Hi, next project: a six-axis industrial robot arm on its own pedestal, sold with a pellet extruder. Small furniture makers want to print chairs and stools with it, then take the extruder off and use the arm for handling. They run the machines themselves and pay for every repair. So any motor has to come off on the shop floor with hand tools, without taking a joint apart, and the robot must still know its position after a month without power. It's a middle-priced machine.

It has to carry 100 kg at 2.3 m from the base axis to the wrist centre, with the load centred 200 mm in front of the tool face and 100 mm off its axis. With that load at full stretch it should swing half a turn in three seconds. Bare, it works all the way round its base; with the extruder on, 75° to each side is enough. The supply is 200 V three-phase, 7.5 kW. The tool face is ISO 9409-1-100-6-M8, and the floor has four M24 anchors on a 300 mm square. Keep the whole thing under 900 kg, because customers' cranes lift a tonne. It stands in workshops at 5 to 40 °C and has to meet ISO 10218-1. We buy the extruder with its gearmotor: about 16 kg, with four M8 threads on 72 x 34 mm in a flat foot. Pellets must reach its screw by gravity while the nozzle points straight down.

Plan for 400 a year. We're machine builders who cut our own gears and work with a jobbing foundry. Our largest mill table is about a metre long, and we have no furnace for ageing castings.

---

**What hangs on the shoulder**

The load's centre lies 375 mm ahead of the wrist centre and 100 off the axis, so 388 mm away. At full stretch the shoulder axis, J2, decides everything. If the shoulder stood over the base axis, the two links would have to make the whole 2.3 m. I put it 380 mm forward instead, with a lower arm of 800 and a forearm of 1,130 that lies 180 above the elbow axis: 380 + 800 + √(1130² + 180²) = 2,324 mm.

The payload then loads J2 with 981 N x 2.33 m = 2,290 N m. Estimated link masses of 112, 118, 30 and 12 kg (lower arm, elbow, forearm, wrist) add about 2,000. That makes 4,290 N m, against a reducer rated at 4,900. Without the forward offset, payload and links would add some 700 N m and pass the rating. A spring or gas balancer would relieve J2, but it is one more wearing part for the owner, and the reducer carries the load without it.

J3 needs 981 x 1.53 plus about 320 for forearm and wrist, so 1,820 of 2,200 N m. J4 and J5 need about 395 N m, against 570 and 500. J6 needs 98 of 245. The three large motors give 35 N m through 171:1, 201:1 and 181:1; the three wrist motors give 7.2 N m through about 101:1, 110:1 and 70:1. Even at 80% efficiency, every motor exceeds its axis rating up to its own rated speed. All run below 4,000 rpm at top speed. J2's brake holds 70 x 201 = 14,000 N m.

Every reducer is a bought cycloidal unit whose main bearings also form the joint. J4 carries the long forearm, about 1,630 N m of tilting, so its unit has tapered rollers rated at 4,500.

**Three drives through one forearm**

The J5 and J6 motors weigh 7 kg each. At the wrist, 1.3 m further out, they would add 2 x 7 x 9.81 x 1.3 = 179 N m to J2 and use up nearly a third of its margin. All three wrist motors therefore sit behind the elbow. J4 turns the forearm through a hollow reducer. J5's drive goes through it in a 45 x 3 tube, and J6's in a 20 mm tube inside that. Mitre gears turn both drives at the wrist, and a spur pair under the fork's side cover carries J6 past the bend axis.

The inner shaft spans 1.13 m from its spline to its front bearing. Simply supported, it would whirl at about 2,400 rpm, but it must run at 3,500. A ball bearing near half length leaves a longest span of 0.6 m and lifts that to about 8,400 rpm. Its seat is the outer shaft, though, and both bend together at about 4,800, still a third over 3,500. Over 35 K the aluminium forearm, 817 mm long, grows 0.3 mm more than the steel shafts. So the outer shaft slides in a needle bearing at the rear, and the inner one floats 2 mm either way on a spline.

**Half a turn each way**

A fixed stop has some width and would cost part of the circle. A dog hangs under the turret instead. A horn on the base pushes it 45° aside until it lies on a cheek of the turret, so J1 can pass half a turn either way before it stops. Its rubber jacket takes slow overruns. The controller holds J1 to 90°/s and opens the stop contactors if it runs faster. A runaway at that speed carries ½ x 1,135 kg m² x (1.57 rad/s)² = 1.4 kJ in arm and load, and about 0.7 kJ more in J1's motor and gears; that bends the dog, which is then renewed. J2 and J3 have rubber buffers on steel plates. A metal stop follows only at J3's upper end. Before release, J2 needs one at both ends and J3 at its lower end, worked out for a runaway with the full load; they may cost some travel.

The cables rise through J1 in a 100 mm bore tube, clear of the grease, and a clamp in the base keeps their twist off the plugs. They run on in a 48 mm conduit up the hollow, one-sided lower arm, clamped at about half length only, so that each joint bends a long free span. The extruder's line follows outside, then runs along an aluminium rail.

**Iron or aluminium**

At 400 a year, sand castings suit the hollow, curved links. Welded boxes would need many curved plates and stress relief, and die-casting tools of this size would not pay back. Castings ask for draft, open core prints, and machined faces that can be reached from a few sides.

The forearm is A356-T6. At 880 mm from J3 it is 89 mm across with a 9 mm wall, and about 670 N m gives 670,000 / 41,200 = 16 MPa, or about 44 at J3's 5,000 N m peak, against the 60 or so that A356 endures. Toward the root the stress gets no higher, since the tube widens as the moment grows. Gear case and fork are A356 too, and the foundry ages all three. The elbow housing can't follow: I estimate ±150 MPa beside its lowest gear-case screw, where A356 lasts at about 60, and the J3 motor leaves no room for more metal. So it is ductile iron, as are turret, lower arm and wrist base; the base is grey iron. The lower arm is 1,050 mm long; to lie askew on a metre of mill table it needs about 540 mm of width, which is to be checked.

Spur gears are hobbed from 16MnCr5 and case hardened; mitre gears are bought. The two long shafts are tubes with turned ends welded in, then ground. Most brackets and thin covers are laser-cut sheet. The pedestal is a 430 mm square hollow section with a plate at each end, and puts the shoulder 940 mm above the floor.

**The extruder**

A 20 mm adapter and a 15 mm plate, drilled for its four M8 on 72 x 34 mm, carry it on the tool face. The hopper has one straight floor from bin to screw, falling 43° with the nozzle plumb, in a chute 57 x 34 mm inside.

**Putting it together and taking it apart**

The pedestal is anchored and the base dowelled to it. J1's reducer, the turret, J2, the lower arm and the elbow follow. Forearm and long shafts go in before the gear case closes over them; then come the wrist motors, wrist, harness and extruder.

Each motor leaves by its own four flange screws. The J1 and J5 pinions, 92 mm over the tips, pass the 114.3 and 95 mm motor seats. J2's and J3's input gears come out with their motors. J4's pinion is 128 mm across, so it stays in its own bearing and the motor draws out of a spline; J6's does the same. Reamed holes at each joint take a pin or gauge at zero.

**Against the brief**

- 100 kg at 2.3 m: met on torque, with 12% left at J2. Tilting ratings other than J4's are to be confirmed with the supplier.
- Half a turn in three seconds: met by calculation. 2,500 N m on 1,135 kg m² gives 2.2 rad/s², and with J1 held to 90°/s the swing takes about 2.7 s.
- 200 V, 7.5 kW: met if that swing takes its full three seconds. It then peaks near 5 kW, which J1's 5.5 kW motor can give. J2 can't lift the full load at full stretch at its top 105°/s; 5.5 kW allows about 60°/s. The controller must still be set to hold it to that, and to slow several axes moving together so that they stay within the supply.
- Working range: met, ±180° bare and ±90° with the extruder.
- Tool face and anchors: met, with six M8 on a 100 mm circle, a 63 mm recess, and four 30 mm holes on a 300 mm square; the anchors' pull in an emergency stop must be worked out.
- Under 900 kg: met on an estimate of 780 kg; the first one gets weighed.
- Motor changes: not met yet, since nothing holds the arm safely while a motor is off. The brake leaves with the motor, so the arm must be propped first, and the axis zeroed afterwards. An adjustable steel strut for J2 and one for J3 must come with the machine, worked out for 4,290 and 1,820 N m and with fixing points for wherever the arm has stopped, so that nobody has to improvise under a heavy arm. Before a wrist motor comes off, the tool face must be bare. Some grease may be lost at the horizontal motors.
- A month without power: met. 5 Ah at 0.3 mA lasts about 23 months, and a fresh pack plugs in before the old one comes out.
- 5 to 40 °C: growth is allowed for; cold starts are to be tested.
- Gravity feed: not shown yet. With the nozzle plumb the floor falls 43°, and plastic pellets rest at some 30 to 35°, but flow with real pellets is to be tested; if they hang, it must be steeper.
- ISO 10218-1: not met yet, since J2 and J3's lower end have only their rubber buffers, and J1's stop and the lower arm are still to be proved against a runaway. The rest is to be assessed. Every axis has a brake, and the base has a seat for a narrower J1 stop.
- Middle price: not costed; parts and work must be priced before release.

Three places are thin. The dog should absorb about 2.6 kJ. At 120°/s a runaway at full stretch would bring 3.7, so J1 is held to 90°/s, which leaves 2.1. But a runaway at J1's peak torque gains 6,000 / 1,135 = 5.3 rad/s², so about 0.03 s after 90°/s it passes 100°/s, where the 2.6 kJ are used up, and contactors and brake may take longer. The speed it reaches must be measured before release, and dog, horn, cheeks and pivot screw tested with that blow. If it is too hard, J1 can be held to 80°/s, and half a turn still takes about 2.9 s. At J1's 6,000 N m peak, a 14 mm wall behind the lower arm's elbow cove would see an estimated 288 MPa, against a yield of 320 and the 320 / 1.5 = 213 MPa that I allow. So the wall is 22 mm thick behind the step's floor, which adds little more than a kilogram and brings the peak there to about 288 x 14 / 22 = 183 MPa. Round the cove the model's note gives only 18, where the same sum gives 224: that must be measured, brought to at least 19 mm if it is less, and worked out for fatigue. Both need strain gauges. Whether the wall also stands a runaway into the dog must be worked out before release: at 6,000 N m, the 1.4 kJ in arm and load would take 1,400 / 6,000 = 0.23 rad to stop, or 13°, and the short dog gives way by less. With J2 fully back or J3 fully up, the conduit bends slightly tighter than three diameters, so I expect it to wear there first. Its free spans must grow, or those two limits come in, until it keeps the radius its maker allows. The model still lacks the metal stops for J2 and J3's lower end, and the struts with their fixing points.

design.py (build123d, millimetres) builds the pieces and their assembly, and ends with product, the parts list, where each made piece names the folder of its shop programs. Its other words: bodies: what moves as one, the first standing still; joins: how the copies of a body hold; joints: a tree, each at 0 in the pose drawn; stops: copies that meet at the end of a range; couples: gears, screws, belts and cables; followers: pushed along until they touch; cables: drawn only; order: each copy with the way it comes from, and how far; show: about six seconds of the product at work; stands: false if it is held, hung or bolted down; mounted: what a wall, door or bench holds; pushed: stays until it is moved on; yearly: how many are made in a year; spec: the ratings, loads, sizes and flows of such a product; drives: what moves each axis; tools: tool points with their payload; tolerances: datums, sizes and fits that matter, by piece. Part 1 of 5:

FILE: design.py
"""Six-axis industrial robot on its pedestal, with a cable rail and a pellet extruder.

Each link is drawn in its own frame: X forward, Y left and Z up, with the lower arm upright and the forearm level.
"""
from collections import defaultdict, namedtuple
from math import acos, asin, atan2, cos, degrees, hypot, pi, radians, sin, sqrt, tan

from build123d import *


# ---------------------------------------------------------------- kinds of size

Holes = namedtuple("Holes", "plane spots m d depth tap sink_d sink fine", defaults=[0])  # the plane faces the drill; fine is a fine thread's pitch
Seat = namedtuple("Seat", "plane d depth lead", defaults=[0.8])  # a bored seat with its lead-in
Blend = namedtuple("Blend", "x y r")  # a rounded corner of an outline
Gear = namedtuple("Gear", "module teeth start end")
Key = namedtuple("Key", "w h length shaft hub")  # DIN 6885; shaft and hub are the depths of the keyways
Circlip = namedtuple("Circlip", "d t groove width band lug gap")  # d is the shaft or bore, and gap the angle between the eyes
Sheet = namedtuple("Sheet", "plane t outline flanges", defaults=[()])  # a flange: edge, side, outline along and up
Motor = namedtuple("Motor", "square flange body length pilot circle m shaft reach key end_m")
Reducer = namedtuple("Reducer", "d pilot carrier length case flange plate bore cranks crank_r sun_d")

PITCH = {3: 0.5, 4: 0.7, 5: 0.8, 6: 1, 8: 1.25, 10: 1.5, 12: 1.75, 16: 2, 20: 2.5}
FINE, SPOT_FACE = {8: 1, 16: 1.5, 20: 1.5}, 1.5
ZERO_PIN, ZERO_LUG_R = 6, 8
TAP_DRILL = {3: 2.5, 4: 3.3, 5: 4.2, 6: 5, 8: 6.8, 10: 8.5, 12: 10.2, 16: 14, 20: 17.5}
CLEAR = {3: 3.4, 4: 4.5, 5: 5.5, 6: 6.6, 8: 9, 10: 11, 12: 13.5, 20: 22}
SINK = {4: 8, 5: 10, 6: 11, 8: 15, 10: 18, 12: 20, 20: 42}
HEAD = {3: 5.5, 4: 7, 5: 8.5, 6: 10, 8: 13, 10: 16, 12: 18}
HEX_KEY = {3: 2.5, 4: 3, 5: 4, 6: 5, 8: 6, 10: 8, 12: 10}
WASHER = {8: (15, 1.6), 10: (20, 2)}  # ISO 10644, hardened and captive, under heads that bear on the forearm and the elbow housing
WAY = {"+X": (1, 0, 0), "-X": (-1, 0, 0), "+Y": (0, 1, 0), "-Y": (0, -1, 0), "+Z": (0, 0, 1), "-Z": (0, 0, -1)}
CUT = Mode.SUBTRACT


def face(way, x=0, y=0, z=0):
    """The plane through a point that looks along an axis; its own x is Y on the X faces, and X on the others."""
    return Plane((x, y, z), x_dir=WAY["+Y" if "X" in way else "+X"], z_dir=WAY[way])


def polar(r, angle, x=0, y=0):
    return (x + r * cos(radians(angle)), y + r * sin(radians(angle)))


def circle_of(d, count, start=0):
    return [polar(d / 2, start + k * 360 / count) for k in range(count)]


def groups_of(d, middles, count, step):
    return [polar(d / 2, middle + (k - (count - 1) / 2) * step) for middle in middles for k in range(count)]


def grid(xs, ys):
    return [(x, y) for x in xs for y in ys]


def oblong(x0, x1, y0, y1):
    return [(x0, y0), (x1, y0), (x1, y1), (x0, y1)]


def from_behind(spots):
    return [(y, -z) for y, z in spots]


def octagon(side, corner):
    a, b = side / 2, side / 2 - corner
    return [(a, -b), (a, b), (b, a), (-b, a), (-a, b), (-a, -b), (-b, -a), (b, -a)]


def tapped(plane, spots, m, depth, drilled=0):
    return Holes(plane, spots, m, TAP_DRILL[m], drilled or depth + 3 * PITCH[m], depth, 0, 0)


def tapped_through(plane, spots, m, wall):
    return tapped(plane, spots, m, wall, wall)


def port(plane, spots, m, wall, spot_d=0):
    """A fine thread for a plug, through a wall; a plug with a sealing ring has a spot face."""
    return Holes(plane, spots, m, m - FINE[m], wall, wall, spot_d, SPOT_FACE if spot_d else 0, FINE[m])


def plugged(plane, spots, depth, drilled):
    """A blind fine thread under a flat plug."""
    return port(plane, spots, 16, drilled)._replace(tap=depth)


def zero_hole(plane, depth, spot=(0, 0)):
    """One of a pair of reamed holes that take a setting pin when their joint stands at zero."""
    return plain(plane, [spot], ZERO_PIN, depth)


def clear(plane, spots, m, depth, sink=0):
    return Holes(plane, spots, m, CLEAR[m], depth, 0, SINK[m] if sink else 0, sink)


def plain(plane, spots, d, depth):
    return Holes(plane, spots, 0, d, depth, 0, 0, 0)


def slip_holes(plane, spots, d, depth):
    """Reamed oversize, to slide over the dowels that are pressed into the mating piece."""
    return plain(plane, spots, d + DOWEL_SLIP, depth)


def bend_r(t):
    return t if t < 6 else t + 2


def tip_d(gear):
    return gear.module * (gear.teeth + 2)


def centres(a, b):
    return a.module * (a.teeth + b.teeth) / 2


# ---------------------------------------------------------------- skeleton

XY, MIDDLE = Plane.XY, [(0, 0)]
PEDESTAL_H = 390
SHOULDER_X, SHOULDER_Z = 380, 550
ARM_L = 800
ELBOW_RISE = 180
FOREARM_L = 1130
FLANGE_X = 175
POSE = {"J1": -15.5, "J2": -20, "J3": 10, "J4": -52, "J5": -34, "J6": 36}
RANGE = {"J1": (-180, 180), "J2": (-70, 115), "J3": (-90, 75), "J4": (-360, 360), "J5": (-125, 125), "J6": (-360, 360)}
PLAY = 0.04  # off each pilot and each shaft that slides into its hub
BEARING_GRIP, RING_GRIP = 0.01, 0.02  # k5 shafts and small seats; large N7 housings
KEY_GRIP = 0.02  # P9 keyseats in the shafts
DOWEL_SLIP, DOWEL_POSITION = 0.03, 0.03  # the oversize reamer, and the zone in which each dowel hole lies
LEAD = 0.5  # lead-in on turned pieces
RIM_CHAMFER = 1  # where a machined face meets a cast or plasma-cut side
DRAFT = 1.5
NUMBER_PAD, NUMBER_RIM = (108, 36), 5  # the raised frame of a casting's pattern number
BACKLASH, MITRE_BACKLASH, SPLINE_PLAY = 0.12, 0.04, 0.05  # off the thickness of a tooth

# ---------------------------------------------------------------- motors, reducers and gears

BIG_KEY, MOTOR_KEY = Key(10, 8, 32, 5, 3.3), Key(6, 6, 28, 3.5, 2.8)
SMALL_KEY, MITRE_KEY, LOW_KEY = Key(5, 5, 12, 3, 2.3), Key(8, 5, 16, 3.1, 2), Key(6, 4, 20, 2.5, 1.8)  # the last two are DIN 6885-3, for hollow shafts
BIG = Motor(176, 18, 180, 216, 114.3, 200, 12, 35, 45, BIG_KEY, 10)
SMALL = Motor(110, 12, 160, 190, 95, 130, 8, 19, 40, MOTOR_KEY, 6)
SHAFT_SHOULDER = 8
O_RING = {BIG: (120, 3, 4, 2.3), SMALL: (100, 2, 2.5, 1.55)}  # bore, cord, groove width and depth
REDUCER = {  # Z runs from the carrier's mounting face into the unit
    "J1": Reducer(322, 280, 250, 105, (8, 100), (70, 100), 32, 150, (0, 180), 98, 150),
    "J2": Reducer(322, 280, 240, 98, (12, 82), (25, 55), 32, 54, (30, 150, 270), 62, 36),
    "J3": Reducer(250, 205, 170, 80, (10, 72), (22, 45), 28, 54, (90, 210, 330), 46, 28),
    "J4": Reducer(236, 190, 160, 62, (8, 64), (32, 60), 26, 86, (), 62, 86),
    "J5": Reducer(152, 128, 108, 54, (7, 52), (14, 30), 18, 46, (), 39, 46),
    "J6": Reducer(118, 96, 80, 44, (5, 42), (10, 24), 18, 18, (), 26, 18),
}
RATIO = {"J1": 80, "J2": 201, "J3": 181, "J4": 80, "J5": 69, "J6": 81}
CASE_SCREWS = {"J1": (12, circle_of(301, 16)), "J2": (12, circle_of(301, 24, 7.5)), "J3": (10, circle_of(228, 12, 15)),
               "J4": (8, circle_of(212, 20, 9)), "J5": (6, circle_of(140, 12, 15)), "J6": (5, circle_of(107, 12, 15))}
J1_CIRCLE = 220
DECK_SCREWS = [polar(J1_CIRCLE / 2, 40), *groups_of(J1_CIRCLE, (86, -86), 7, 11), polar(J1_CIRCLE / 2, -40)]
PAD_SCREWS = groups_of(J1_CIRCLE, [180], 2, 68)  # under the J1 motor
CARRIER_SCREWS = {"J1": (12, DECK_SCREWS + PAD_SCREWS),
                  "J2": (12, groups_of(204, (90, 210, 330), 4, 13) + groups_of(160, (90, 210, 330), 3, 16)),
                  "J3": (12, groups_of(142, (30, 150, 270), 4, 17)), "J4": (10, circle_of(130, 12, 15)),
                  "J5": (8, groups_of(84, (60, 180, 300), 4, 24)), "J6": (8, circle_of(47, 8))}
CENTRE_GEAR, J1_PINION = Gear(2, 94, 0, 18), Gear(2, 44, 0, 20)
J4_WHEEL, J4_PINION = Gear(2, 78, 0, 16), Gear(2, 62, 0, 18)
J5_WHEEL, J5_PINION = Gear(2, 70, 0, 16), Gear(2, 44, 0, 19)
BEND_GEAR, HAND_GEAR = Gear(1.5, 58, 0, 12), Gear(1.5, 50, 0, 12)
BIG_MITRE, SMALL_MITRE = Gear(2, 30, 24.5, 45), Gear(1.5, 24, 13.5, 28)  # front and shaft's shoulder, from the apex
MITRE_SHIM_T, BIG_MITRE_SHIM, SMALL_MITRE_SHIM = 0.5, (35, 45), (14, 18)  # each is picked from 0.1 to 0.9, for the tooth contact and 0.06 to 0.1 of backlash
SPLINE, SPLINE_BORE, END_FLOAT = Gear(1, 18, 54, 70), 17, 2  # on the couplings of the J4 and J6 motors, from the shaft's shoulder
COUPLING_D, COUPLING_KEYWAY = 30, 31
BIG_MITRE_BORE, SMALL_MITRE_BORE, BIG_MITRE_HUB, SMALL_MITRE_HUB, MITRE_SET_Z = 34, 14, 45, 24, 40
BIG_KEY_Z, SMALL_KEY_Z = 36.5, 20  # the middles of the mitres' keys, from the apex
J1_MOTOR_X = -centres(CENTRE_GEAR, J1_PINION)
J4_MOTOR_Y, J5_MOTOR_Y = centres(J4_WHEEL, J4_PINION), -centres(J5_WHEEL, J5_PINION)
CROSS_X = centres(BEND_GEAR, HAND_GEAR)
BEARING = {"6008": (40, 68, 15), "6908": (40, 62, 12), "6902": (15, 28, 7), "6804": (20, 32, 7), "6802": (15, 24, 5)}
BORE_CLIP, SHAFT_CLIP, CLIP_EYE = Circlip(62, 2, 65, 2.15, 5.5, 7.3, 44), Circlip(40, 1.75, 37.5, 1.85, 4.4, 6, 24), 2.5  # DIN 472 and DIN 471
NEEDLES = (40, 47, 16)  # HK 4016: the J5 shaft slides in it as the forearm warms
TUBE_SEAL, SHAFT_SEAL = (110, 130, 12), (45, 62, 8)  # DIN 3760; the open side of each seal faces its grease
INNER_SEAL, KNUCKLE_SEAL = (25, 33, 6), (42, 62, 7)  # between the J5 and J6 shafts, and outside the J5 support bearing
BUFFER_PLATE, BUFFER_CORNER, BUFFER_H, BUFFER_SPOTS = Sheet(XY, 6, oblong(-24, 24, -25, 25)), 4, 30, [(0, -13), (0, 13)]
BUFFER_HOLES = clear(XY.offset(BUFFER_PLATE.t), BUFFER_SPOTS, 6, BUFFER_PLATE.t)
CONDUIT_D, CLAMP_H, CLAMP_EAR, CLAMP_FOOT, POST_EARS = 48, 34, 40, 6, (40, 62)

# ---------------------------------------------------------------- pedestal and base (Z from the mounting face)

COLUMN, COLUMN_WALL, COLUMN_R = 430, 12, 28
PLATE, PLATE_CORNER, PLATE_T = 660, 44, 29.5  # its top is ground flat after welding
FOOT, FOOT_H, SKIRT_Z, BASE_H = 227, 39, 14, 220
FOOT_SPOTS, SPARE_SPOTS = grid((-FOOT, FOOT), (-FOOT, FOOT)), grid([-175], (-272, 272))
FOOT_DOWELS = [(way * (FOOT - 16),) * 2 for way in (1, -1)]
SKIRT_R, SKIRT_TOP, PAD_R = 279, 27, 35
SKIRT = [Blend(283, 60, 60), Blend(258, 160, 110), Blend(269, 269, 38), Blend(150, 254, 150), Blend(0, 302, 270), Blend(-112, 268, 45), Blend(-178, 331, 38),
         Blend(-288, 236, 38), Blend(-230, 160, 10)]
BASE_DRUM = [(267, 39), (260, 168), (192, 192), (188, BASE_H)]  # r, z
BASE_ROOM = [(0, -10), (508, -10), (494, 148), (482, 158), (410, 170), (352, 170), (320, 160), (0, 160)]
BASE_RIB, BASE_RIB_W, BASE_RIB_STEP = [(180, 188), (258, 160), (256, 185), (226, 190), (204, 209), (180, 215)], 27, 15
FOOT_PADS = [pad for side in (1, -1) for pad in ([(FOOT, side * FOOT, PAD_R)], [(-FOOT - 2, side * FOOT, PAD_R), (SPARE_SPOTS[0][0], side * 274, PAD_R)])]
BOX_X, BOX_W, BOX_H, BOX_LEAN = -378, 392, 235, 10
BOX_FACE = Plane((BOX_X, 0, SKIRT_Z), x_dir=WAY["-Y"], z_dir=(-cos(radians(BOX_LEAN)), 0, sin(radians(BOX_LEAN))))
BOX_ROOM, BOX_ROOM_W = [(-400, 30), (-170, 30), (-170, 146), (-266, 166), (-314, 219), (-400, 219)], 344
LEDGE = [(140, -216), (284, -108), (284, 108), (140, 216)]
WELL_Z, LEDGE_X, LEDGE_Z = 176, 267, 153
BASE_SEATS = [Seat(face("+Z", z=BASE_H), REDUCER["J1"].d + 0.4, BASE_H - WELL_Z), Seat(face("+Z", z=WELL_Z), TUBE_SEAL[1], TUBE_SEAL[2])]
LID_SPOTS = grid((-182, 182), (14, 112, 210))
HORN_Z, J1_ZERO = 312, (-270, 0)  # the horn on the connector box stops J1
HORN = [(164, -196, -250, 112, -340), (BOX_H - 1, -236, -270, 52, -330), (HORN_Z, -249, -267, 18, -305)]  # z, x of its nose, x and y of its shoulder, x of its back
HORN_BACK = Plane(((HORN[1][4] + HORN[2][4]) / 2, 0, (HORN[1][0] + HORN_Z) / 2), x_dir=WAY["+Y"], z_dir=(HORN[1][0] - HORN_Z, 0, HORN[2][4] - HORN[1][4]))
DRAIN_ANGLE, DRAIN_R, DRAIN_Z = 143, 220, 186  # at the foot of the J1 grease well
DRAIN_FACE = Plane(Rot(0, 0, DRAIN_ANGLE) * face("+X", DRAIN_R, 0, DRAIN_Z).location)
# A split frame grips the trunks before they rise into the tube, so that J1's twist ends there and not at the contacts
TRUNK_PAD_Z, TRUNK_Z, TRUNK_FRAME = 148, 62, (152, 48, 18)
TRUNKS = {"power": (15, 28), "wrist": (-14, 18), "signal": (-37, 14), "air": (41, 12)}  # y in the frame, and diameter
TRUNK_BRACKET = Sheet(face("+Z", z=TRUNK_PAD_Z - 4), 4, oblong(-136, -96, -76, 76),
                      [(3, -1, [(0, 0), (152, 0), (152, 102), (128, 102), Blend(128, 54, 8), Blend(24, 54, 8), (24, 102), (0, 102)])])
TRUNK_FACE = face("-X", TRUNK_BRACKET.outline[0][0] - bend_r(TRUNK_BRACKET.t) - TRUNK_BRACKET.t, 0, TRUNK_Z)
TRUNK_BRACKET_HOLES = {"foot": clear(face("-Z", z=TRUNK_BRACKET.plane.origin.Z), grid([-112], (-44, 44)), 8, TRUNK_BRACKET.t),
                       "frame": tapped_through(TRUNK_FACE, grid((-64, 64), (-14, 14)), 5, TRUNK_BRACKET.t)}
BASE_HOLES = {
    "trunks": tapped(face("-Z", z=TRUNK_PAD_Z), TRUNK_BRACKET_HOLES["foot"].spots, 8, 15),
    "feet": clear(face("+Z", z=FOOT_H), FOOT_SPOTS, 20, FOOT_H, 2),
    "spare": plain(face("+Z", z=FOOT_H), SPARE_SPOTS, 22, FOOT_H),
    "ring": tapped(face("+Z", z=BASE_H), circle_of(348, 16, 11.25), 12, 23),
    "lid": tapped(BOX_FACE, LID_SPOTS, 6, 14),
    "bar": tapped(face("+Z", LEDGE_X, 0, LEDGE_Z), MIDDLE, 8, 14),
    "earth": tapped(face("+Z", -362, 130, BOX_ROOM[0][1]), MIDDLE, 6, 9),
    "bosses": tapped(face("+Z", z=BOX_H), grid([-292], (-164, 164)), 10, 15),
    "plugs": port(face("+Z", z=183), [polar(235, a) for a in (112.5, -112.5)], 16, 26),
    "drain": port(DRAIN_FACE, MIDDLE, 8, 60)._replace(tap=10),
    "saddle": tapped(HORN_BACK, grid([0], (-14, 14)), 6, 12),
}
BASE_DOWEL, BASE_ZERO = slip_holes(face("-Z"), from_behind(FOOT_DOWELS[:1]), 10, 17), zero_hole(face("+Z", z=HORN_Z), 10, J1_ZERO)
DOWEL_SLOT = [(*polar(way, 45, *FOOT_DOWELS[1]), BASE_DOWEL.d / 2) for way in (-1, 1)]  # it points at the first dowel, so the second only clocks the base
PEDESTAL_DOWELS = plain(XY, FOOT_DOWELS, 10, 15)
PEDESTAL_PLATE = Sheet(face("+Z", z=-PLATE_T), PLATE_T, octagon(PLATE, PLATE_CORNER))
PEDESTAL_HOLES = {"feet": tapped_through(XY, FOOT_SPOTS, 20, PLATE_T)}
ANCHOR, SOLE_HALF, SOLE_CORNER = 150, COLUMN / 2 - COLUMN_WALL - 0.2, COLUMN_R - COLUMN_WALL
HAND_HOLE = [(x, y, 25) for x, y in oblong(-ANCHOR, ANCHOR, -ANCHOR, ANCHOR)]  # lets a socket down to the floor anchors
SOLE = Sheet(face("+Z", z=-PEDESTAL_H), 20, oblong(-SOLE_HALF, SOLE_HALF, -SOLE_HALF, SOLE_HALF))
SOLE_HOLES = {"anchors": plain(SOLE.plane.offset(SOLE.t), grid((-ANCHOR, ANCHOR), (-ANCHOR, ANCHOR)), 30, SOLE.t)}  # for M24 floor anchors
LID_OUTLINE, LID_WINDOW = oblong(-190, 190, 2, 222), oblong(-170, 170, 20, 204)
LID_GASKET, LID = Sheet(BOX_FACE, 2, LID_OUTLINE), Sheet(BOX_FACE.offset(1.7), 4, LID_OUTLINE)
LID_CORNER = 5
LID_FACE = LID.plane.offset(LID.t)
SOCKETS, SOCKET_WINDOW, SOCKET_SPOTS = [(-70, 115), (0, 115)], (36, 86), grid((-16, 16), (-51.5, 51.5))  # Han 16 B cut-out
BOARD, BOARD_AT, BOARD_SPOTS, STANDOFF_H = (90, 60, 1.6), (105, 150), grid((-40, 40), (-25, 25)), 10
BOARD_PLUGS = [(0, 18), (-30, 0), (20, 18)]
BATTERY_AT, BATTERY_SPOTS, AIR_AT = (105, 70), grid((-38, 38), [0]), (-135, 170)
LID_HOLES = {
    "rim": clear(LID_FACE, LID_SPOTS, 6, 6),
    "sockets": tapped_through(LID_FACE, [(x + u, y + v) for x, y in SOCKETS for u, v in SOCKET_SPOTS], 4, LID.t),
    "board": plain(LID_FACE, [(BOARD_AT[0] + u, BOARD_AT[1] + v) for u, v in BOARD_SPOTS], 4.2, LID.t),
    "battery": tapped_through(LID_FACE, [(BATTERY_AT[0] + u, BATTERY_AT[1] + v) for u, v in BATTERY_SPOTS], 4, LID.t),
    "air": plain(LID_FACE, [AIR_AT], 16.5, LID.t),
}
STOP_BAR = Sheet(BASE_HOLES["bar"].plane, 10, oblong(-9, 9, -95, 95))  # it covers the seat for a stop that narrows J1 further
STOP_BAR_HOLES = {"screw": clear(STOP_BAR.plane.offset(STOP_BAR.t), MIDDLE, 8, STOP_BAR.t)}
RING_D, RING_H, NOTCH_R, NOTCH_W, NOTCH_DEPTH, NOTCH_CORNER = 372, 45, 166, 42, 25, 10.5
RING_SEAT = Seat(face("-Z"), REDUCER["J1"].pilot, RING_H)
RING_HOLES = {"base": clear(face("+Z", z=RING_H), BASE_HOLES["ring"].spots, 12, RING_H),
              "case": tapped(face("-Z"), CASE_SCREWS["J1"][1], 12, 23)}

# ---------------------------------------------------------------- turret (Z from the base's mounting face)

J1_FACE_Z, DECK_Z, J1_MOTOR_Z, CENTRE_GEAR_Z = 290, 350, 370, 312
SKIRT_D, TURRET_FOOT_Z, DECK_UNDER_Z, GEAR_ROOM_D, GEAR_ROOM_Z = 320, 285, 318, 197, 335
TURRET_FOOT_D = SKIRT_D - 4
DECK = [(0, 0, 182), (268, -22, 50), (172, 122, 62), (10, 25, 184), (-142, 112, 40)]  # x, y and radius of its corners
LUGS, LUG_Z = [(195, 178), (195, -160), (-120, 192), (-120, -192)], 360
DRUM_D, DRUM_Y, J2_FACE_Y, J2_MOTOR_Y = 380, (-70, -8), -125, 3
TURRET_WALL, LEDGE_W = 14, 46
SHELL = [  # x, the foot's z, then y at the foot, half way up and at the ridge, and the ridge's z
    (-108, 326, 160, 162, 160, 378), (-50, 326, 193, 182, 154, 452), (30, 326, 203, 188, 137, 541), (100, 326, 194, 176, 112, 620),
    (180, 326, 178, 152, 74, 680), (260, 336, 128, 104, 36, 716), (370, 374, 0, -4, -16, 734)]
SHELL_PAD, SHELL_BOSS = (33, 421), (22, 200)  # x, z; x, y
SLOT_FACE, SLOT, GROMMET_T = face("-Y", 160, 0, 505), [(-26, 0, 18), (26, 0, 18)], 2
J1_MOTOR_FACE = face("+Z", J1_MOTOR_X, 0, J1_MOTOR_Z)
J2_MOTOR_FACE = face("+Y", SHOULDER_X, J2_MOTOR_Y, SHOULDER_Z)
DRUM_FACE = face("-Y", SHOULDER_X, DRUM_Y[0], SHOULDER_Z)
DRUM_BACK = face("+Y", SHOULDER_X, DRUM_Y[1], SHOULDER_Z)
FRONT_STOP = [(40, -170), Blend(118, -182, 40), Blend(162, -218, 6), Blend(*polar(266, -40), 6), polar(180, -40)]  # from the J2 axis
BACK_STOP = [polar(180, 194), Blend(*polar(250, 194), 6), Blend(-242, -110, 30), Blend(-226, -150, 30), Blend(-226, -205, 6), (-120, -205)]
STOP_SIDES = (-32, 26)  # from the drum's face, toward the arm
HEEL_X, HEEL_FILLETS = SHOULDER_X + BACK_STOP[-2].x, (34, 20, 12)  # where the neck pulls on the deck: the fillets behind it, to its right and to its left
EYE_AT, TOP_BOSS, DATE_PAD = (-31, 204), face("+Z", 465, -30, 729), oblong(104, 134, 50, 66)
# The horn swings the dog aside until it lies on a cheek of the turret: so J1 stops a little past half a turn, either way.
# The dog's rubber takes an overrun at teaching speed. A runaway bends the dog round the cheek's nose, and it is then renewed.
DOG_FACE, DOG_R, DOG_L, DOG_SWING, DOG_FLOAT = face("-Z", 200, 0, DECK_UNDER_Z - 3), (22, 14), 90, 45, 0.5
DOG, DOG_PIN, DOG_PIN_L, DOG_THREAD = Sheet(XY, 24, [(0, 0, DOG_R[0]), (DOG_L, 0, DOG_R[1])]), 20, 40, (16, 22)  # ISO 7379 20x40
DOG_SEAT = Seat(DOG_FACE, DOG_PIN, DOG_PIN_L - DOG.t - DOG_FLOAT)  # the screw's shoulder takes the blow, not its thread
DOG_RUBBER, DOG_RUBBER_X, DOG_BOSS_Z = 6, 16, 362
DOG_HOLE = plain(XY.offset(DOG.t), MIDDLE, DOG_PIN, DOG.t)
DOG_FLANK = DOG_SWING - degrees(asin((DOG_R[0] - DOG_R[1]) / DOG_L))
DOG_HEEL = polar(DOG_R[0] + DOG_RUBBER, DOG_FLANK + 90)
DOG_CHEEK = [polar(14, DOG_FLANK, *DOG_HEEL), Blend(*polar(66, DOG_FLANK, *DOG_HEEL), 10), Blend(8, 98, 10), (-76, 90), (-56, 24)]  # from the dog's pivot
SHELF_FACE = Plane(Pos(135, 18, 644) * Rot(0, -26, 0))  # inside the shell's ridge
SHELF, SHELF_T = [(-62, -12), (12, -14), (12, 50), (-16, 50), (-32, 18), (-62, 16)], 12
TUBE_D, TUBE_BORE, TUBE_FLANGE, TUBE_FLANGE_T, TUBE_L = TUBE_SEAL[0], 100, 138, 6, 192
TUBE_NOSE_D, TUBE_NOSE_L = 104.5, 8  # the cone to DIN 3760 that opens the seal's lip as the tube goes in
TUBE_FACE = face("+Z", z=DECK_Z - 2)
TUBE_HOLES = {"flange": clear(face("+Z", z=TUBE_FLANGE_T), circle_of(127, 4, 45), 5, TUBE_FLANGE_T)}
TURRET_SEATS = {
    "J1 reducer": Seat(face("-Z", z=TURRET_FOOT_Z), REDUCER["J1"].carrier, J1_FACE_Z - TURRET_FOOT_Z),
    "J1 motor": Seat(J1_MOTOR_FACE, BIG.pilot, 8),
    "tube flange": Seat(face("+Z", z=J1_MOTOR_Z), TUBE_FLANGE + 2, J1_MOTOR_Z - TUBE_FACE.origin.Z, 0),
    "tube": Seat(TUBE_FACE, TUBE_D + 0.2, 16),
    "J2 reducer": Seat(DRUM_FACE, REDUCER["J2"].pilot, 45),
    "J2 motor": Seat(J2_MOTOR_FACE, BIG.pilot, 34),
}
POST = Sheet(XY, 6, oblong(-20, 20, -6, 20), [(2, 1, oblong(0, 40, 0, 134))])  # it ends under the lower arm's sweep
POST_FACE = face("+Y", 0, 20 + bend_r(POST.t) + POST.t, 148)
POST_HOLES = {"foot": clear(XY.offset(POST.t), grid((-10, 10), [4]), 6, POST.t), "clamp": tapped_through(POST_FACE, grid([0], POST_EARS), 6, POST.t)}
POSTS = [Pos(-146, 96, DECK_Z), Pos(-48, -140, DECK_Z) * Rot(0, 0, 180)]
BLOCK, BLOCK_SPOTS = (56, 112, 36), grid([0], (-63, 63))  # the harness's plug-in junctions
STAND = Sheet(face("+Z", 140, 5, DECK_Z), 6, oblong(0, 28, -29, 29), [(3, 1, oblong(0, 58, 0, 239))])
STAND_FACE = face("-X", STAND.plane.origin.X - bend_r(STAND.t) - STAND.t, STAND.plane.origin.Y, 530)
STAND_HOLES = {"foot": clear(STAND.plane.offset(STAND.t), grid([16], (-18, 18)), 6, STAND.t), "block": tapped_through(STAND_FACE, BLOCK_SPOTS, 4, STAND.t)}
TURRET_HOLES = {
    "carrier": clear(face("+Z", z=DECK_Z), DECK_SCREWS, 12, DECK_Z - J1_FACE_Z, 2)._replace(sink_d=25),
    "rear carrier": clear(face("+Z", z=J1_MOTOR_Z), PAD_SCREWS, 12, J1_MOTOR_Z - J1_FACE_Z, J1_MOTOR_Z - DECK_Z + 2),
    "J1 motor": tapped(J1_MOTOR_FACE, circle_of(BIG.circle, 4, 45), BIG.m, 20),
    "tube": tapped(TUBE_FACE, TUBE_HOLES["flange"].spots, 5, 8, 10),
    "lugs": tapped_through(face("+Z", z=LUG_Z), LUGS, 16, LUG_Z - DECK_UNDER_Z),
    "brackets": tapped(face("+Z", z=DECK_Z), [tuple((post * Pos(*spot)).position)[:2] for post in POSTS for spot in POST_HOLES["foot"].spots]
                       + [tuple(STAND.plane.from_local_coords(spot))[:2] for spot in STAND_HOLES["foot"].spots], 6, 14),
    "J1 grease": tapped(face("+Z", z=DECK_Z), [polar(86, -45)], 6, 8, 16),
    "J1 vent": tapped(face("+Z", z=DECK_Z), [polar(86, -90)], 6, 8, 16),
    "case": tapped(DRUM_FACE, CASE_SCREWS["J2"][1], 12, 23),
    "stops": tapped(DRUM_FACE, groups_of(352, [90], 14, 15), 8, 14),
    "J2 motor": tapped(J2_MOTOR_FACE, circle_of(BIG.circle, 4, 45), BIG.m, 20, 23),
    "eye": plugged(DRUM_BACK, from_behind([EYE_AT]), 24, 44),
    "J2 grease": tapped(DRUM_BACK, [(0, -114)], 6, 8, 18),
    "top": tapped(TOP_BOSS, MIDDLE, 16, 20),
    "shelf": tapped_through(SHELF_FACE, [(0, 0), (-48, 2)], 8, SHELF_T),
    "dog": tapped_through(DOG_FACE.offset(-DOG_SEAT.depth), MIDDLE, DOG_THREAD[0], DOG_BOSS_Z - DOG_FACE.origin.Z - DOG_SEAT.depth),
}
J2_ZERO = polar(176, 75)
TURRET_ZEROS = [zero_hole(face("+Z", z=DECK_Z - 6), 24, J1_ZERO), zero_hole(DRUM_FACE, 12, J2_ZERO)]
ZERO_WAY = plain(DRUM_BACK, from_behind([J2_ZERO]), ZERO_PIN + 2, DRUM_Y[1] - DRUM_Y[0] - 12)  # the pin's way through the drum

# ---------------------------------------------------------------- lower arm (from the J2 axis)

ARM_R, ARM_WAIST, ARM_WALL = (140, 112), 6000, 13
ARM_IN, ARM_PARTING, ARM_OUT, GATE_Z = -115, -123, -290, -138
J3_FACE_Y, J3_STEP_Y, J3_STEP_D, HUB_Y = -160, -152, 276, (-156, -188)
# Each swing of J1 bends and twists the arm to and fro: so the elbow's step has a milled cove, and inside both hubs run into the flanks by fillets
STEP_FLOOR_D, STEP_COVE, STEP_WALL_H, HUB_FILLET, HUB_ROUND = 266, 8, 11, 7, 16
J2_HUB_RIM = [(0, 0), Blend(ARM_R[0], 0, HUB_ROUND), (ARM_R[0] + ARM_WALL, -60), (0, -60)]  # r, and height over the hub's face
STEP_BACK = [(0, -14), Blend(J3_STEP_D / 2 + 21, -14, HUB_ROUND), (J3_STEP_D / 2 + 34, -70), (0, -70)]  # leaves 22 behind the step's floor, and 18 round its cove
FOOT_SCOOP = [(-296, 150), (-274, 92), (-222, 36), (-182, -30), (-170, -150)]  # y, z
HEAD_SCOOP = [(-294, 560), (-280, 650), (-232, 712), (-207, 780), (-203, 920)]
ARCHES = [[(108, 40), (102, 88), (72, 138), (57, 196), (38, 238), (0, 252)], [(86, 740), (83, 680), (72, 625), (42, 590), (0, 580)]]  # x, z of one half
PAD_LEANS, PAD_AT = {"+X": 11, "-X": -33.5}, (-86.4, 238)  # the faces of the J2 buffers lie on these radii; y and radius of their middles
ARM_PADS = [Rot(0, lean, 0) * face(way, 0, *PAD_AT).offset(-BUFFER_PLATE.t - BUFFER_H).location * Rot(0, 2, 0) for way, lean in PAD_LEANS.items()]
PAD_BLOCK = [(corner.X, corner.Z) for pad in ARM_PADS for v in (-32, 32) for corner in [(pad * Pos(ARM_IN - PAD_AT[0], v)).position]]
PAD_ROOM = [(-14, 217), (-8, 249), (-86, 233), (-71, 206)]
CROSS_Z, CROSS_PANEL, CROSS_H, CROSS_ANGLE = 412, oblong(-102, 102, -134, 134), 12, 55
# The conduit is fast to the arm at half length only, so that J2 and J3 each bend a long free span. Its plate is drawn in with it and screwed from outside
CLAMP_PLATE, CLAMP_PLATE_CORNER, CROSS_SPOTS = Sheet(face("-Y", 0, -158, CROSS_Z), 10, oblong(-60, 60, -12, 34)), 6, grid((-48, 48), [0])
CLAMP_PLATE_FACE = CLAMP_PLATE.plane.offset(CLAMP_PLATE.t)
ARM_CLAMP = face("-Y", 0, CLAMP_PLATE_FACE.origin.Y, CROSS_Z + 22)
CLAMP_PLATE_HOLES = {"arm": tapped_through(CLAMP_PLATE_FACE, CROSS_SPOTS, 8, CLAMP_PLATE.t),
                     "clamp": tapped_through(ARM_CLAMP, grid((-CLAMP_EAR, CLAMP_EAR), [0]), 6, CLAMP_PLATE.t)}
CROSS_FACE = face("+Y", 0, ARM_IN + 6, CROSS_Z)
J3_STOP, J3_STOP_Y = [(-91, 578), (8, 578), (8, 634), (-32, 634), (-38, 656), (-56, 656), (-56, 611), (-91, 611)], -61
J2_HUB, J3_HUB = face("-Y", y=HUB_Y[0]), face("-Y", 0, HUB_Y[1], ARM_L)
ARM_SEATS = {"J2": Seat(face("+Y", y=ARM_IN), REDUCER["J2"].carrier, ARM_IN - J2_FACE_Y),
             "J3": Seat(face("+Y", 0, J3_STEP_Y, ARM_L), REDUCER["J3"].carrier, J3_STEP_Y - J3_FACE_Y)}
ARM_HOLES = {
    "J2": clear(J2_HUB, CARRIER_SCREWS["J2"][1], 12, J2_FACE_Y - HUB_Y[0], 2),
    "J3": clear(J3_HUB, CARRIER_SCREWS["J3"][1], 12, J3_FACE_Y - HUB_Y[1], 2),
    "J2 plugs": port(J2_HUB, [polar(104, a) for a in (10, 170, 270)], 20, J2_FACE_Y - HUB_Y[0], 28),
    "J3 plugs": port(J3_HUB.offset(5), circle_of(144, 3, 90), 20, J3_FACE_Y - HUB_Y[1] + 5, 28),
    "cross": clear(CROSS_FACE, CROSS_SPOTS, 8, CROSS_FACE.origin.Y - CLAMP_PLATE.plane.origin.Y),
    "stop": plugged(face("+Y", 0, J3_STOP_Y, 624), [(-73, 29), (-21, 11)], 20, 72),
    **{f"buffer {k}": tapped(Plane(pad), BUFFER_SPOTS, 6, 12.5) for k, pad in enumerate(ARM_PADS)},
}
J3_ZERO = (0, -132)
ARM_ZEROS = [zero_hole(plane, 8, *from_behind([spot])) for plane, spot in ((ARM_SEATS["J2"].plane, J2_ZERO), (ARM_SEATS["J3"].plane, J3_ZERO))]

# ---------------------------------------------------------------- elbow (from the J3 axis)


def roll(way, x, y=0):
    """A plane square to the J4 axis."""
    return face(way, x, y, ELBOW_RISE)


J3_DRUM_D, J3_DRUM_FACE, J3_MOTOR_FACE = 252, face("-Y", y=-115), face("+Y", y=-55)
SPLIT_X, WALL_X, J4_FACE_X, SHROUD_X, LOBE_X = 45, 90, 108, 138, 82
WHEEL_ROOM, PINION_ROOM, BARREL_D, SHROUD_D, CASE_WALL = 164, 132, 228, 240, 7
PINION_LOBE, LOBE_FLAT = (J4_MOTOR_Y, 0, 88), [(J4_MOTOR_Y + 82, z, 6) for z in (-40, 40)]
JOINT_FACE = [PINION_LOBE, *LOBE_FLAT, PINION_LOBE, (0, 7, 97), (-34, -58, 31)]  # where housing and gear case meet: y, z from the J4 axis, and radius
BARREL_SPOTS = [*(polar(95, a) for a in (62, 100)), polar(93, 136), (-30, -83), (72, -74)]  # y, z; each has a straight way past the motor seats
LOBE_SCREWS = [polar(79, a, J4_MOTOR_Y) for a in (100, 62, 18, -18, -62, -100)]
NECK_Y, GUSSET, GUSSET_X = (-112, -58), [(-70, -46), Blend(-42, -46, 14), (84, 104), (-70, 120)], (92, 133)
# The J3 motor lies in a bay under the barrel. Its pad falls away into the wide fillet that carries the barrel into the neck
J3_PAD, J3_PAD_CORNER = oblong(-89, 86, -89, 82), 14
MOTOR_BAY, BAY_FILLET = [(NECK_Y[1], -60), (250, -60), (250, 91), Blend(-22, 90, 40), Blend(-52, 95, 16), Blend(-62, 86, 4.5), (NECK_Y[1], J3_PAD[2][1])], 4  # y, z
COVE_AXIS, COVE_D, COVE_FILLET = face("+X", SPLIT_X, JOINT_FACE[-1][0], ELBOW_RISE + JOINT_FACE[-1][1]), 92, 13  # where the joint face runs into the neck
CASE_SWEEP_X = -118  # the gear case's flange goes back so far before it lifts off
PAD_Z, PAD_Y, RAIL_PAD, AIR_PAD = 305, -125, oblong(48, 136, -125, -48), oblong(48, 136, 70, 100)
PAD_POCKET, SIDE_BOSS = oblong(78, 110, 240, 290), face("+Y", 118, 152, ELBOW_RISE - 6)
ELBOW_BUFFERS = [face("-Z", 161, -84, 14), face("-Z", -155, -85, 92.5)]
FRONT_LUG = [Blend(134, 48, 10), Blend(186, 38, 4), (186, 14), Blend(130, 14, 5), Blend(128, -60, 30), (86, -76)]
REAR_LUG = [(-118, 20), Blend(-121, 92.5, 9), (-181, 92.5), (-183, 101), (-198, 101), (-198, 122)]  # its nose is the hard stop behind the buffer
ELBOW_NECK = [*REAR_LUG, Blend(-26, 122, 26), (56, 280), (134, 280), *FRONT_LUG]  # x, z; it flows from the drum into the barrel
NECK_SWELL = [(-14, 132), (40, 127), (84, 106), (132, 100), (132, 270), (58, 270)]
REAR_RIB, REAR_RIB_Y = [(-198, 122), Blend(-198, 76, 8), (-116, 24), (-96, 24), (-96, 122)], (NECK_Y[1], -44)  # passes beside the arm's stop
RIB_CHAMFER = [(-63, 123), (-43, 104), (-43, 123)]  # y, z
J4_ZERO = polar(129, -65)
J4_WHEEL_X, J5_WHEEL_X = 52, -72
J4_MOTOR_FACE, J5_MOTOR_FACE, J6_MOTOR_FACE = roll("-X", -25, J4_MOTOR_Y), roll("-X", -100, J5_MOTOR_Y), roll("-X", -100)
CASE_FLANGE_X, CASE_BACK_X, CASE_FLOOR_X, CASE_R = 25, J6_MOTOR_FACE.origin.X, -75, 82
ELBOW_SEATS = {
    "J3 reducer": Seat(J3_DRUM_FACE, REDUCER["J3"].pilot, 29),
    "J3 carrier": Seat(J3_DRUM_FACE.offset(-29), REDUCER["J3"].carrier + 6, 8, 0),
    "J3 motor": Seat(J3_MOTOR_FACE, BIG.pilot, 29),
    "shroud": Seat(roll("+X", SHROUD_X), REDUCER["J4"].pilot + 4, SHROUD_X - J4_FACE_X - 5),
    "J4 reducer": Seat(roll("+X", J4_FACE_X + 5), REDUCER["J4"].carrier, 5),
    "wheel": Seat(roll("-X", SPLIT_X), WHEEL_ROOM, WALL_X - SPLIT_X, 0),
    "pinion": Seat(roll("-X", SPLIT_X, J4_MOTOR_Y), PINION_ROOM, 28, 0),
}
CASE_SEATS = {"J4 motor": Seat(J4_MOTOR_FACE, SMALL.pilot, 8), "J5 motor": Seat(J5_MOTOR_FACE, SMALL.pilot, 50),
              "J6 motor": Seat(J6_MOTOR_FACE, SMALL.pilot, 6), "bearing": Seat(J6_MOTOR_FACE.offset(-6), NEEDLES[1] - 2 * RING_GRIP, 16),
              "shoulder": Seat(J6_MOTOR_FACE.offset(-22), 44, 7, 0)}
# Each ring of the J4 pinion's bearing lies between a shoulder and a circlip
PINION_SEAT = Seat(roll("+X", SPLIT_X, J4_MOTOR_Y), BEARING["6908"][1] + PLAY, 19)  # retaining compound keeps the ring from creeping
PINION_GROOVE = PINION_SEAT.plane.offset(BEARING["6908"][2] - PINION_SEAT.depth)
J4_PINION_X = J4_WHEEL_X + J4_WHEEL.end + 1
HUB_GROOVE_Z = J4_PINION_X - SPLIT_X + PINION_SEAT.depth
DOWELS = [(84, 70), (-87, 22)]  # y, z
RAIL, RAIL_X, RAIL_Y, RAIL_Z, RAIL_TIES = 40, (40, 950), -112, 334, (210, 400, 660, 760, 915)
RAIL_SLOT = [(20, 4.1), (16, 4.1), (16, 10), (13, 10), (7.3, 4.5)]  # one flank; 40 series, slot 8
RAIL_SCREWS_X = (56, 80, 104, 128)
ANGLE_HEEL, ANGLE_LEG, ANGLE_T, ANGLE_X = face("+X", 0, RAIL_Y + RAIL / 2, PAD_Z), 50, 8, (42, 142)
RAIL_BRACKET_HOLES = {"foot": clear(face("+Z", z=PAD_Z + ANGLE_T), grid((58, 92, 126), [-64]), 8, ANGLE_T),
                      "rail": clear(face("+Y", 0, ANGLE_HEEL.origin.Y + ANGLE_T, RAIL_Z), grid(RAIL_SCREWS_X, [0]), 8, ANGLE_T)}
ELBOW_BRACKET = Sheet(face("+X", x=14), 4, oblong(-217, PAD_Y - 8, 145, 300),
                      [(1, 1, [(0, 0), (155, 0), (155, 118), (132, 118), Blend(130, 50, 44), Blend(22, 48, 14)]),
                       (3, -1, [(0, 0), (155, 0), (150, 235), (60, 235), (42, 200), (4, 110)])])
PANEL_FACE, ELBOW_CLAMP = face("-X", 14, -188, 225), face("-Y", -182, -225, 204)
ELBOW_BRACKET_HOLES = {"foot": clear(face("-Y", y=PAD_Y - ELBOW_BRACKET.t), [(60, 180), (66, 287), (120, 287)], 6, ELBOW_BRACKET.t),
                       "block": tapped_through(PANEL_FACE, BLOCK_SPOTS, 4, ELBOW_BRACKET.t), "air": plain(PANEL_FACE, grid([41], (-55, -12)), 16.5, ELBOW_BRACKET.t),
                       "clamp": clear(ELBOW_CLAMP, grid([0], (-CLAMP_EAR, CLAMP_EAR)), 6, ELBOW_BRACKET.t)}
AIR_SPOTS = grid((62, 122), [85])

ELBOW_HOLES = {
    "case": tapped(J3_DRUM_FACE, CASE_SCREWS["J3"][1], 10, 25, 29),
    "motor": tapped(J3_MOTOR_FACE, circle_of(BIG.circle, 4, 45), BIG.m, 20, 24),
    "carrier": clear(roll("-X", WALL_X), CARRIER_SCREWS["J4"][1], 10, J4_FACE_X - WALL_X),
    "barrel": tapped(roll("-X", SPLIT_X), from_behind(BARREL_SPOTS), 6, 17),
    "dowels": plain(roll("-X", SPLIT_X), from_behind(DOWELS), 6, 10),
    "lobe": clear(roll("+X", LOBE_X), LOBE_SCREWS, 6, LOBE_X - SPLIT_X, 1),
    "rail": tapped(face("+Z", z=PAD_Z), RAIL_BRACKET_HOLES["foot"].spots, 8, 15),
    "air": tapped(face("+Z", z=PAD_Z), AIR_SPOTS, 10, 10),
    "bracket": tapped(face("-Y", y=PAD_Y), ELBOW_BRACKET_HOLES["foot"].spots, 6, 15),
    "side": plugged(SIDE_BOSS, MIDDLE, 20, 26),
    "lug": tapped(face("+Y", 176, NECK_Y[1], 28), MIDDLE, 8, 13),
    "grease": tapped(face("+Z", 60, J4_MOTOR_Y + 12, ELBOW_RISE + 91), MIDDLE, 6, 7, 28),
    "drain": port(roll("+X", LOBE_X, J4_MOTOR_Y), [(16, -54)], 8, 9),
    **{f"buffer {k}": tapped(pad, BUFFER_SPOTS, 6, 15) for k, pad in enumerate(ELBOW_BUFFERS)},
}
ELBOW_ZEROS = [zero_hole(face("-Y", y=NECK_Y[0]), 24, J3_ZERO), zero_hole(roll("+X", SHROUD_X - 4), 16, J4_ZERO)]
CASE_HOLES = {
    "barrel": clear(roll("-X", CASE_FLANGE_X), from_behind(BARREL_SPOTS), 6, SPLIT_X - CASE_FLANGE_X),
    "lobe": tapped_through(roll("+X", SPLIT_X), LOBE_SCREWS, 6, SPLIT_X - CASE_FLANGE_X),
    "dowels": slip_holes(roll("+X", SPLIT_X), DOWELS, 6, 8),
    **{name: tapped(CASE_SEATS[name].plane, circle_of(SMALL.circle, 4, 45), SMALL.m, 15) for name in ("J4 motor", "J5 motor", "J6 motor")},
    "grease": tapped(face("+Z", -30, 0, ELBOW_RISE + CASE_R + 4), MIDDLE, 6, 7, 14),
    "vent": port(face("+Z", -66, J5_MOTOR_Y, ELBOW_RISE + SMALL.square / 2 + 1), MIDDLE, 8, 9),
}

# ---------------------------------------------------------------- forearm (X along the J4 axis) and wrist (from its centre)

ROOT_X, ROOT_T, NECK_X, TIP_T, TIP_D = J4_FACE_X + REDUCER["J4"].flange[1], 18, -145, 20, 118
TIP_X = FOREARM_L + NECK_X
FOREARM_SKIN = [(164, 200), (146, 300), (130, 400), (108, 600), (98, 800), (89, 880), (82, TIP_X - TIP_T)]  # d, x
FOREARM_WALL, FLUTES, FLUTE_RIB = 9, 10, [(790, 42), (TIP_X - TIP_T + 2, 38), (TIP_X - TIP_T + 2, 54), (840, 51), (790, 48)]
NECK_SPOTS, NECK_DOWELS = circle_of(102, FLUTES, 180 / FLUTES), circle_of(94, 2)
SCALLOP_D, SCALLOP_W, SCALLOP_R, SCALLOP_X = 45, 5, 65.5, TIP_X - TIP_T + 2  # a side cutter's seats for the heads of the wrist's screws
ROOT_LAND_R = 96
SHIM_X, SHIM_T = NECK_X - 5, 0.5  # picked at assembly, so that the wrist base nips the bearing by 0.02 to 0.05
FOREARM_SEATS = {"root": Seat(face("-X", ROOT_X), REDUCER["J4"].pilot + PLAY, 5), "tip": Seat(face("+X", TIP_X), BEARING["6008"][1], 5)}
FOREARM_HOLES = {"root": clear(face("+X", ROOT_X + ROOT_T), CASE_SCREWS["J4"][1], 8, ROOT_T), "tip": clear(face("-X", SCALLOP_X), NECK_SPOTS, 8, TIP_X - SCALLOP_X),
                 "dowels": plain(face("+X", TIP_X), NECK_DOWELS, 8, 10)}
FOREARM_ZERO = zero_hole(face("+X", ROOT_X + ROOT_T - 2), 12, J4_ZERO)
NECK = [(TIP_D, -127), (104, -124), (104, -108), (84, -78), (78, -60), (78, 0)]  # d, x
NECK_FLAT, BUMPER_X, BUMPER, BUMPER_CORNER = 48, -117, Sheet(XY, 4, oblong(-7, 7, -18, 18)), 5
KNUCKLE_D, KNUCKLE_Y, J5_SEAT_Y, J5_FACE_Y = 84, 54, -62, -92
SUPPORT_Y = KNUCKLE_Y - KNUCKLE_SEAL[2] - BEARING["6908"][2]
CARTRIDGE_D, CARTRIDGE_Y, CARTRIDGE_FLANGE_T, CARTRIDGE_SPOTS, CROSS_GEAR_Y = 42, (30, 73), 4, circle_of(55, 4, 45), 88
WRIST_SEATS = {
    "neck": Seat(face("-X", NECK_X), BEARING["6008"][1], -NECK_X - BIG_MITRE.end),
    "shoulder": Seat(face("-X", -BIG_MITRE.end), 63, 8, 0),
    "reducer": Seat(face("-Y", y=J5_SEAT_Y), REDUCER["J5"].pilot, 26),
    "bearing": Seat(face("+Y", y=KNUCKLE_Y), BEARING["6908"][1] - RING_GRIP, KNUCKLE_Y - SUPPORT_Y),
}
WRIST_HOLES = {"neck": tapped(face("-X", NECK_X), NECK_SPOTS, 8, 12.5, 15), "case": tapped(face("-Y", y=J5_SEAT_Y), CASE_SCREWS["J5"][1], 6, 11),
               "dowels": slip_holes(face("-X", NECK_X), NECK_DOWELS, 8, 7), "grease": port(face("-Z", 0, 6, -45), MIDDLE, 8, 12),
               "vent": tapped(face("+Z", 0, 6, 45), MIDDLE, 6, 9.5, 14)._replace(sink_d=13, sink=SPOT_FACE)}  # its screw seats on a spot face
WRIST_ZERO = zero_hole(face("+Z", 0, J5_SEAT_Y + 19, REDUCER["J5"].d / 2 + 1), 7)  # J5 and J6 are set by a gauge with two pins
CHEEK_Y, CHEEK_D, CHEEK_BORE = (-86, -65), 164, 155
LOBE, LOBE_Y, LOBE_FLOOR_Y, LOBE_WALL, COVER_T = [(0, 0, 55), (CROSS_X, 0, 49)], (56, 95), 67, 8.5, 5
HAND_X, J6_FACE_X = 131, 155
LOBE_SPOTS = [polar(50.8, a) for a in (100, 180, 260)] + [polar(44.8, a, CROSS_X) for a in (-85, 0, 85)]
PLATE_SPOTS, PLATE_DOWELS, NOSE_Y = groups_of(180, [0], 6, 13), groups_of(170, [0], 2, 86), -53
FORK_SEATS = {
    "cheek": Seat(face("-Y", y=CHEEK_Y[0]), CHEEK_BORE, CHEEK_Y[1] - CHEEK_Y[0] + 4),
    "bend": Seat(face("+Y", y=LOBE_FLOOR_Y), CARTRIDGE_D, 14),
    "hand": Seat(face("+Y", CROSS_X, LOBE_FLOOR_Y), CARTRIDGE_D, 40),
    "reducer": Seat(face("+X", HAND_X), REDUCER["J6"].pilot, 21),
}
FORK_HOLES = {"plate": tapped(FORK_SEATS["cheek"].plane, PLATE_SPOTS, 10, 24.5, 27.5), "cover": tapped(face("+Y", y=LOBE_Y[1]), LOBE_SPOTS, 4, 10),
              "case": tapped(face("+X", HAND_X), CASE_SCREWS["J6"][1], 5, 13), "dowels": plain(FORK_SEATS["cheek"].plane, PLATE_DOWELS, 6, 10),
              **{name: tapped(FORK_SEATS[name].plane, CARTRIDGE_SPOTS, 4, 7.2, 8.6) for name in ("bend", "hand")}}
# The spur gears' pocket has a grease inlet and an opposite outlet; the room of the last mitres has its outlet under the hand cover.
HAND_COVER, HAND_COVER_CORNER = Sheet(face("-Z", 83, 12, -32), 3, oblong(-8, 8, -22, 22)), 4
HAND_COVER_HOLES = clear(HAND_COVER.plane.offset(HAND_COVER.t), grid([0], (-16, 16)), 4, HAND_COVER.t)
FORK_PORTS = [*(port(face(way, CROSS_X / 2, 74).offset(52.5), MIDDLE, 8, 10) for way in ("+Z", "-Z")), port(face("+Z", CROSS_X + 2, 0, 30), MIDDLE, 8, 10)]
CHEEK_PORT = port(face("-X", -CHEEK_D / 2, CHEEK_Y[1] - 9), MIDDLE, 8, 5)
HAND_OUTLET = [plain(HAND_COVER.plane, MIDDLE, 12, 14), tapped(HAND_COVER.plane, HAND_COVER_HOLES.spots, 4, 6.2, 7.5)]
J6_ZERO = 120
FORK_ZEROS = [zero_hole(face("+Z", 0, CHEEK_Y[1] - 9, CHEEK_D / 2), 6), zero_hole(Plane(Rot(J6_ZERO, 0, 0) * face("+Y", HAND_X - 14, REDUCER["J6"].d / 2).location), 6)]
CARTRIDGE_HOLES = clear(XY.offset(LOBE_FLOOR_Y + CARTRIDGE_FLANGE_T), CARTRIDGE_SPOTS, 4, CARTRIDGE_FLANGE_T)
JACKING_HOLES = tapped_through(CARTRIDGE_HOLES.plane, circle_of(55, 2), 4, CARTRIDGE_FLANGE_T)  # two screws lift the cartridge out
SIDE_PLATE_T, SIDE_DISC_T = 18, 11
SIDE_NOSE = [(70, -38, 24), (73, 0, 30), (70, 38, 24)]
SIDE_DISC, SIDE_OVAL = [(0, 0, CHEEK_D / 2), *SIDE_NOSE], [(0, 0, 58), *SIDE_NOSE]
SIDE_SEAT = Seat(face("-Z"), REDUCER["J5"].carrier, CHEEK_Y[0] - J5_FACE_Y)
SIDE_HOLES = {"carrier": clear(XY.offset(SIDE_PLATE_T), CARRIER_SCREWS["J5"][1], 8, SIDE_PLATE_T, 7.5),
              "fork": clear(XY.offset(SIDE_PLATE_T), PLATE_SPOTS, 10, SIDE_PLATE_T, 10)}
SIDE_DOWELS = slip_holes(SIDE_SEAT.plane, PLATE_DOWELS, 6, 7)
COVER_HOLES = {"rim": clear(XY.offset(COVER_T), LOBE_SPOTS, 4, COVER_T)}
FLANGE_D, FLANGE_RECESS, FLANGE_T, TOOL_SPOTS = 125, 63, FLANGE_X - J6_FACE_X, circle_of(100, 6, 30)  # ISO 9409-1-100-6-M8
FLANGE_HOLES = {"carrier": clear(XY.offset(FLANGE_T - 6), CARRIER_SCREWS["J6"][1], 8, FLANGE_T - 6, 8.5),
                "tool": tapped(XY.offset(FLANGE_T), TOOL_SPOTS, 8, 13, 16), "dowel": plain(XY.offset(FLANGE_T), [(50, 0)], 8, 8)}
FLANGE_ZERO = zero_hole(Plane(Rot(0, 0, J6_ZERO) * face("+X", FLANGE_D / 2, 0, FLANGE_T / 2).location), 8)

# ---------------------------------------------------------------- turned pieces: outside and bore as (d, z), z rising


def steps(start, *lands):
    """A stepped outline from start: each land is a diameter and the z where it ends."""
    ends = [start, *(z for _, z in lands)]
    return [(d, z) for (d, _), a, b in zip(lands, ends, ends[1:]) for z in (a, b)]


J5_TUBE, J6_TUBE = (45, 3, 95, 1040), (20, 2.5, 20, 1005)  # diameter, wall, and the ends along the forearm
J6_GROUND, STEADY_X = 19.95, 496  # the J6 tube is ground for the bearing that steadies it
J5_SPIGOT, J6_SPIGOT = J5_TUBE[0] - 2 * J5_TUBE[1] - 0.2, J6_TUBE[0] - 2 * J6_TUBE[1] - 0.2
COUPLING_X = J6_MOTOR_FACE.origin.X + SHAFT_SHOULDER
J6_SOCKET = (COUPLING_X + SPLINE.start - END_FLOAT, COUPLING_X + SPLINE.end + END_FLOAT)  # the J6 shaft floats here: its front bearing alone locates it
J4_SOCKET, INNER_SEAL_X = (14, 34), -26
ADAPTER_T, TOOL_SPIGOT = 20, 40
TURNED = {
    "cable tube": ([(TUBE_NOSE_D, -TUBE_L), (TUBE_D, TUBE_NOSE_L - TUBE_L), *steps(TUBE_NOSE_L - TUBE_L, (TUBE_D, 0), (TUBE_FLANGE, TUBE_FLANGE_T))],
                   steps(-TUBE_L, (TUBE_BORE, TUBE_FLANGE_T))),
    "centre gear": (steps(0, (tip_d(CENTRE_GEAR), 18), (164, 21)), steps(0, (154, 8), (114, 18), (REDUCER["J1"].sun_d, 21))),
    "j1 pinion": (steps(0, (tip_d(J1_PINION), 20), (56, 51)), steps(0, (44, 13.5), (BIG.shaft, 51))),
    "j4 wheel": (steps(0, (tip_d(J4_WHEEL), 16), (98, 19)), steps(0, (SHAFT_SEAL[1], SHAFT_SEAL[2]), (50, 16), (REDUCER["J4"].sun_d, 19))),
    "j4 pinion": (steps(0, (tip_d(J4_PINION), 18), (46, HUB_GROOVE_Z - BEARING["6908"][2]), (40 + BEARING_GRIP, HUB_GROOVE_Z + 6), (38, 84)),
                  steps(0, (26, J4_SOCKET[0]), (SPLINE_BORE, J4_SOCKET[1]), (26, 42), (COUPLING_D, 84))),
    "motor coupling": (steps(0, (COUPLING_D - PLAY, 20), (COUPLING_D - 1, 38), (15, SPLINE.start), (tip_d(SPLINE), SPLINE.end)), steps(0, (SMALL.shaft, COUPLING_KEYWAY + 3), (0, SPLINE.end))),
    "j5 wheel": (steps(0, (tip_d(J5_WHEEL), 16), (56, 28)), steps(0, (42, 28))),
    "j5 pinion": (steps(0, (tip_d(J5_PINION), 19), (36, 38)), steps(0, (26, 5.5), (SMALL.shaft, 38))),
    "bend gear": (steps(0, (tip_d(BEND_GEAR), 12), (24, 13.5), (19, 15)), steps(0, (15, 15))),
    "hand gear": (steps(0, (tip_d(HAND_GEAR), 12), (24, 13.5), (19, 15)), steps(0, (15, 15))),
    "j5 rear end": (steps(-92, (NEEDLES[0], -76), (42 - PLAY, -44), (J5_TUBE[0], 95), (J5_SPIGOT, 110)),
                    steps(-92, (INNER_SEAL[1] + 0.1, INNER_SEAL_X - INNER_SEAL[2] - 2), (INNER_SEAL[1], INNER_SEAL_X), (BEARING["6804"][1] + 0.2, 110))),
    "j5 front end": (steps(-105, (J5_SPIGOT, -90), (J5_TUBE[0], -60), (40 + BEARING_GRIP, -45), (BIG_MITRE_BORE - PLAY, -28.5)), steps(-105, (22, -33), (BEARING["6802"][1] + PLAY, -28.5))),
    "j6 rear end": (steps(J6_SOCKET[0], (INNER_SEAL[0], -4), (J6_GROUND, J6_TUBE[2]), (J6_SPIGOT, 55)), steps(J6_SOCKET[0], (SPLINE_BORE, J6_SOCKET[1] + 8), (0, 55))),
    "j6 front end": (steps(-140, (J6_SPIGOT, -125), (J6_GROUND, -112), (17.5, -33), (BEARING["6802"][0] + BEARING_GRIP, -28), (SMALL_MITRE_BORE - PLAY, -14)), steps(-140, (0, -14))),
    "steady bush": (steps(490, (J5_SPIGOT, 510)), steps(490, (BEARING["6804"][1] + PLAY / 2, 510))),
    "bearing sleeve": (steps(SHIM_X + SHIM_T, (BEARING["6008"][1] - PLAY, -60)), steps(SHIM_X + SHIM_T, (56, -70), (SHAFT_SEAL[1], -60))),
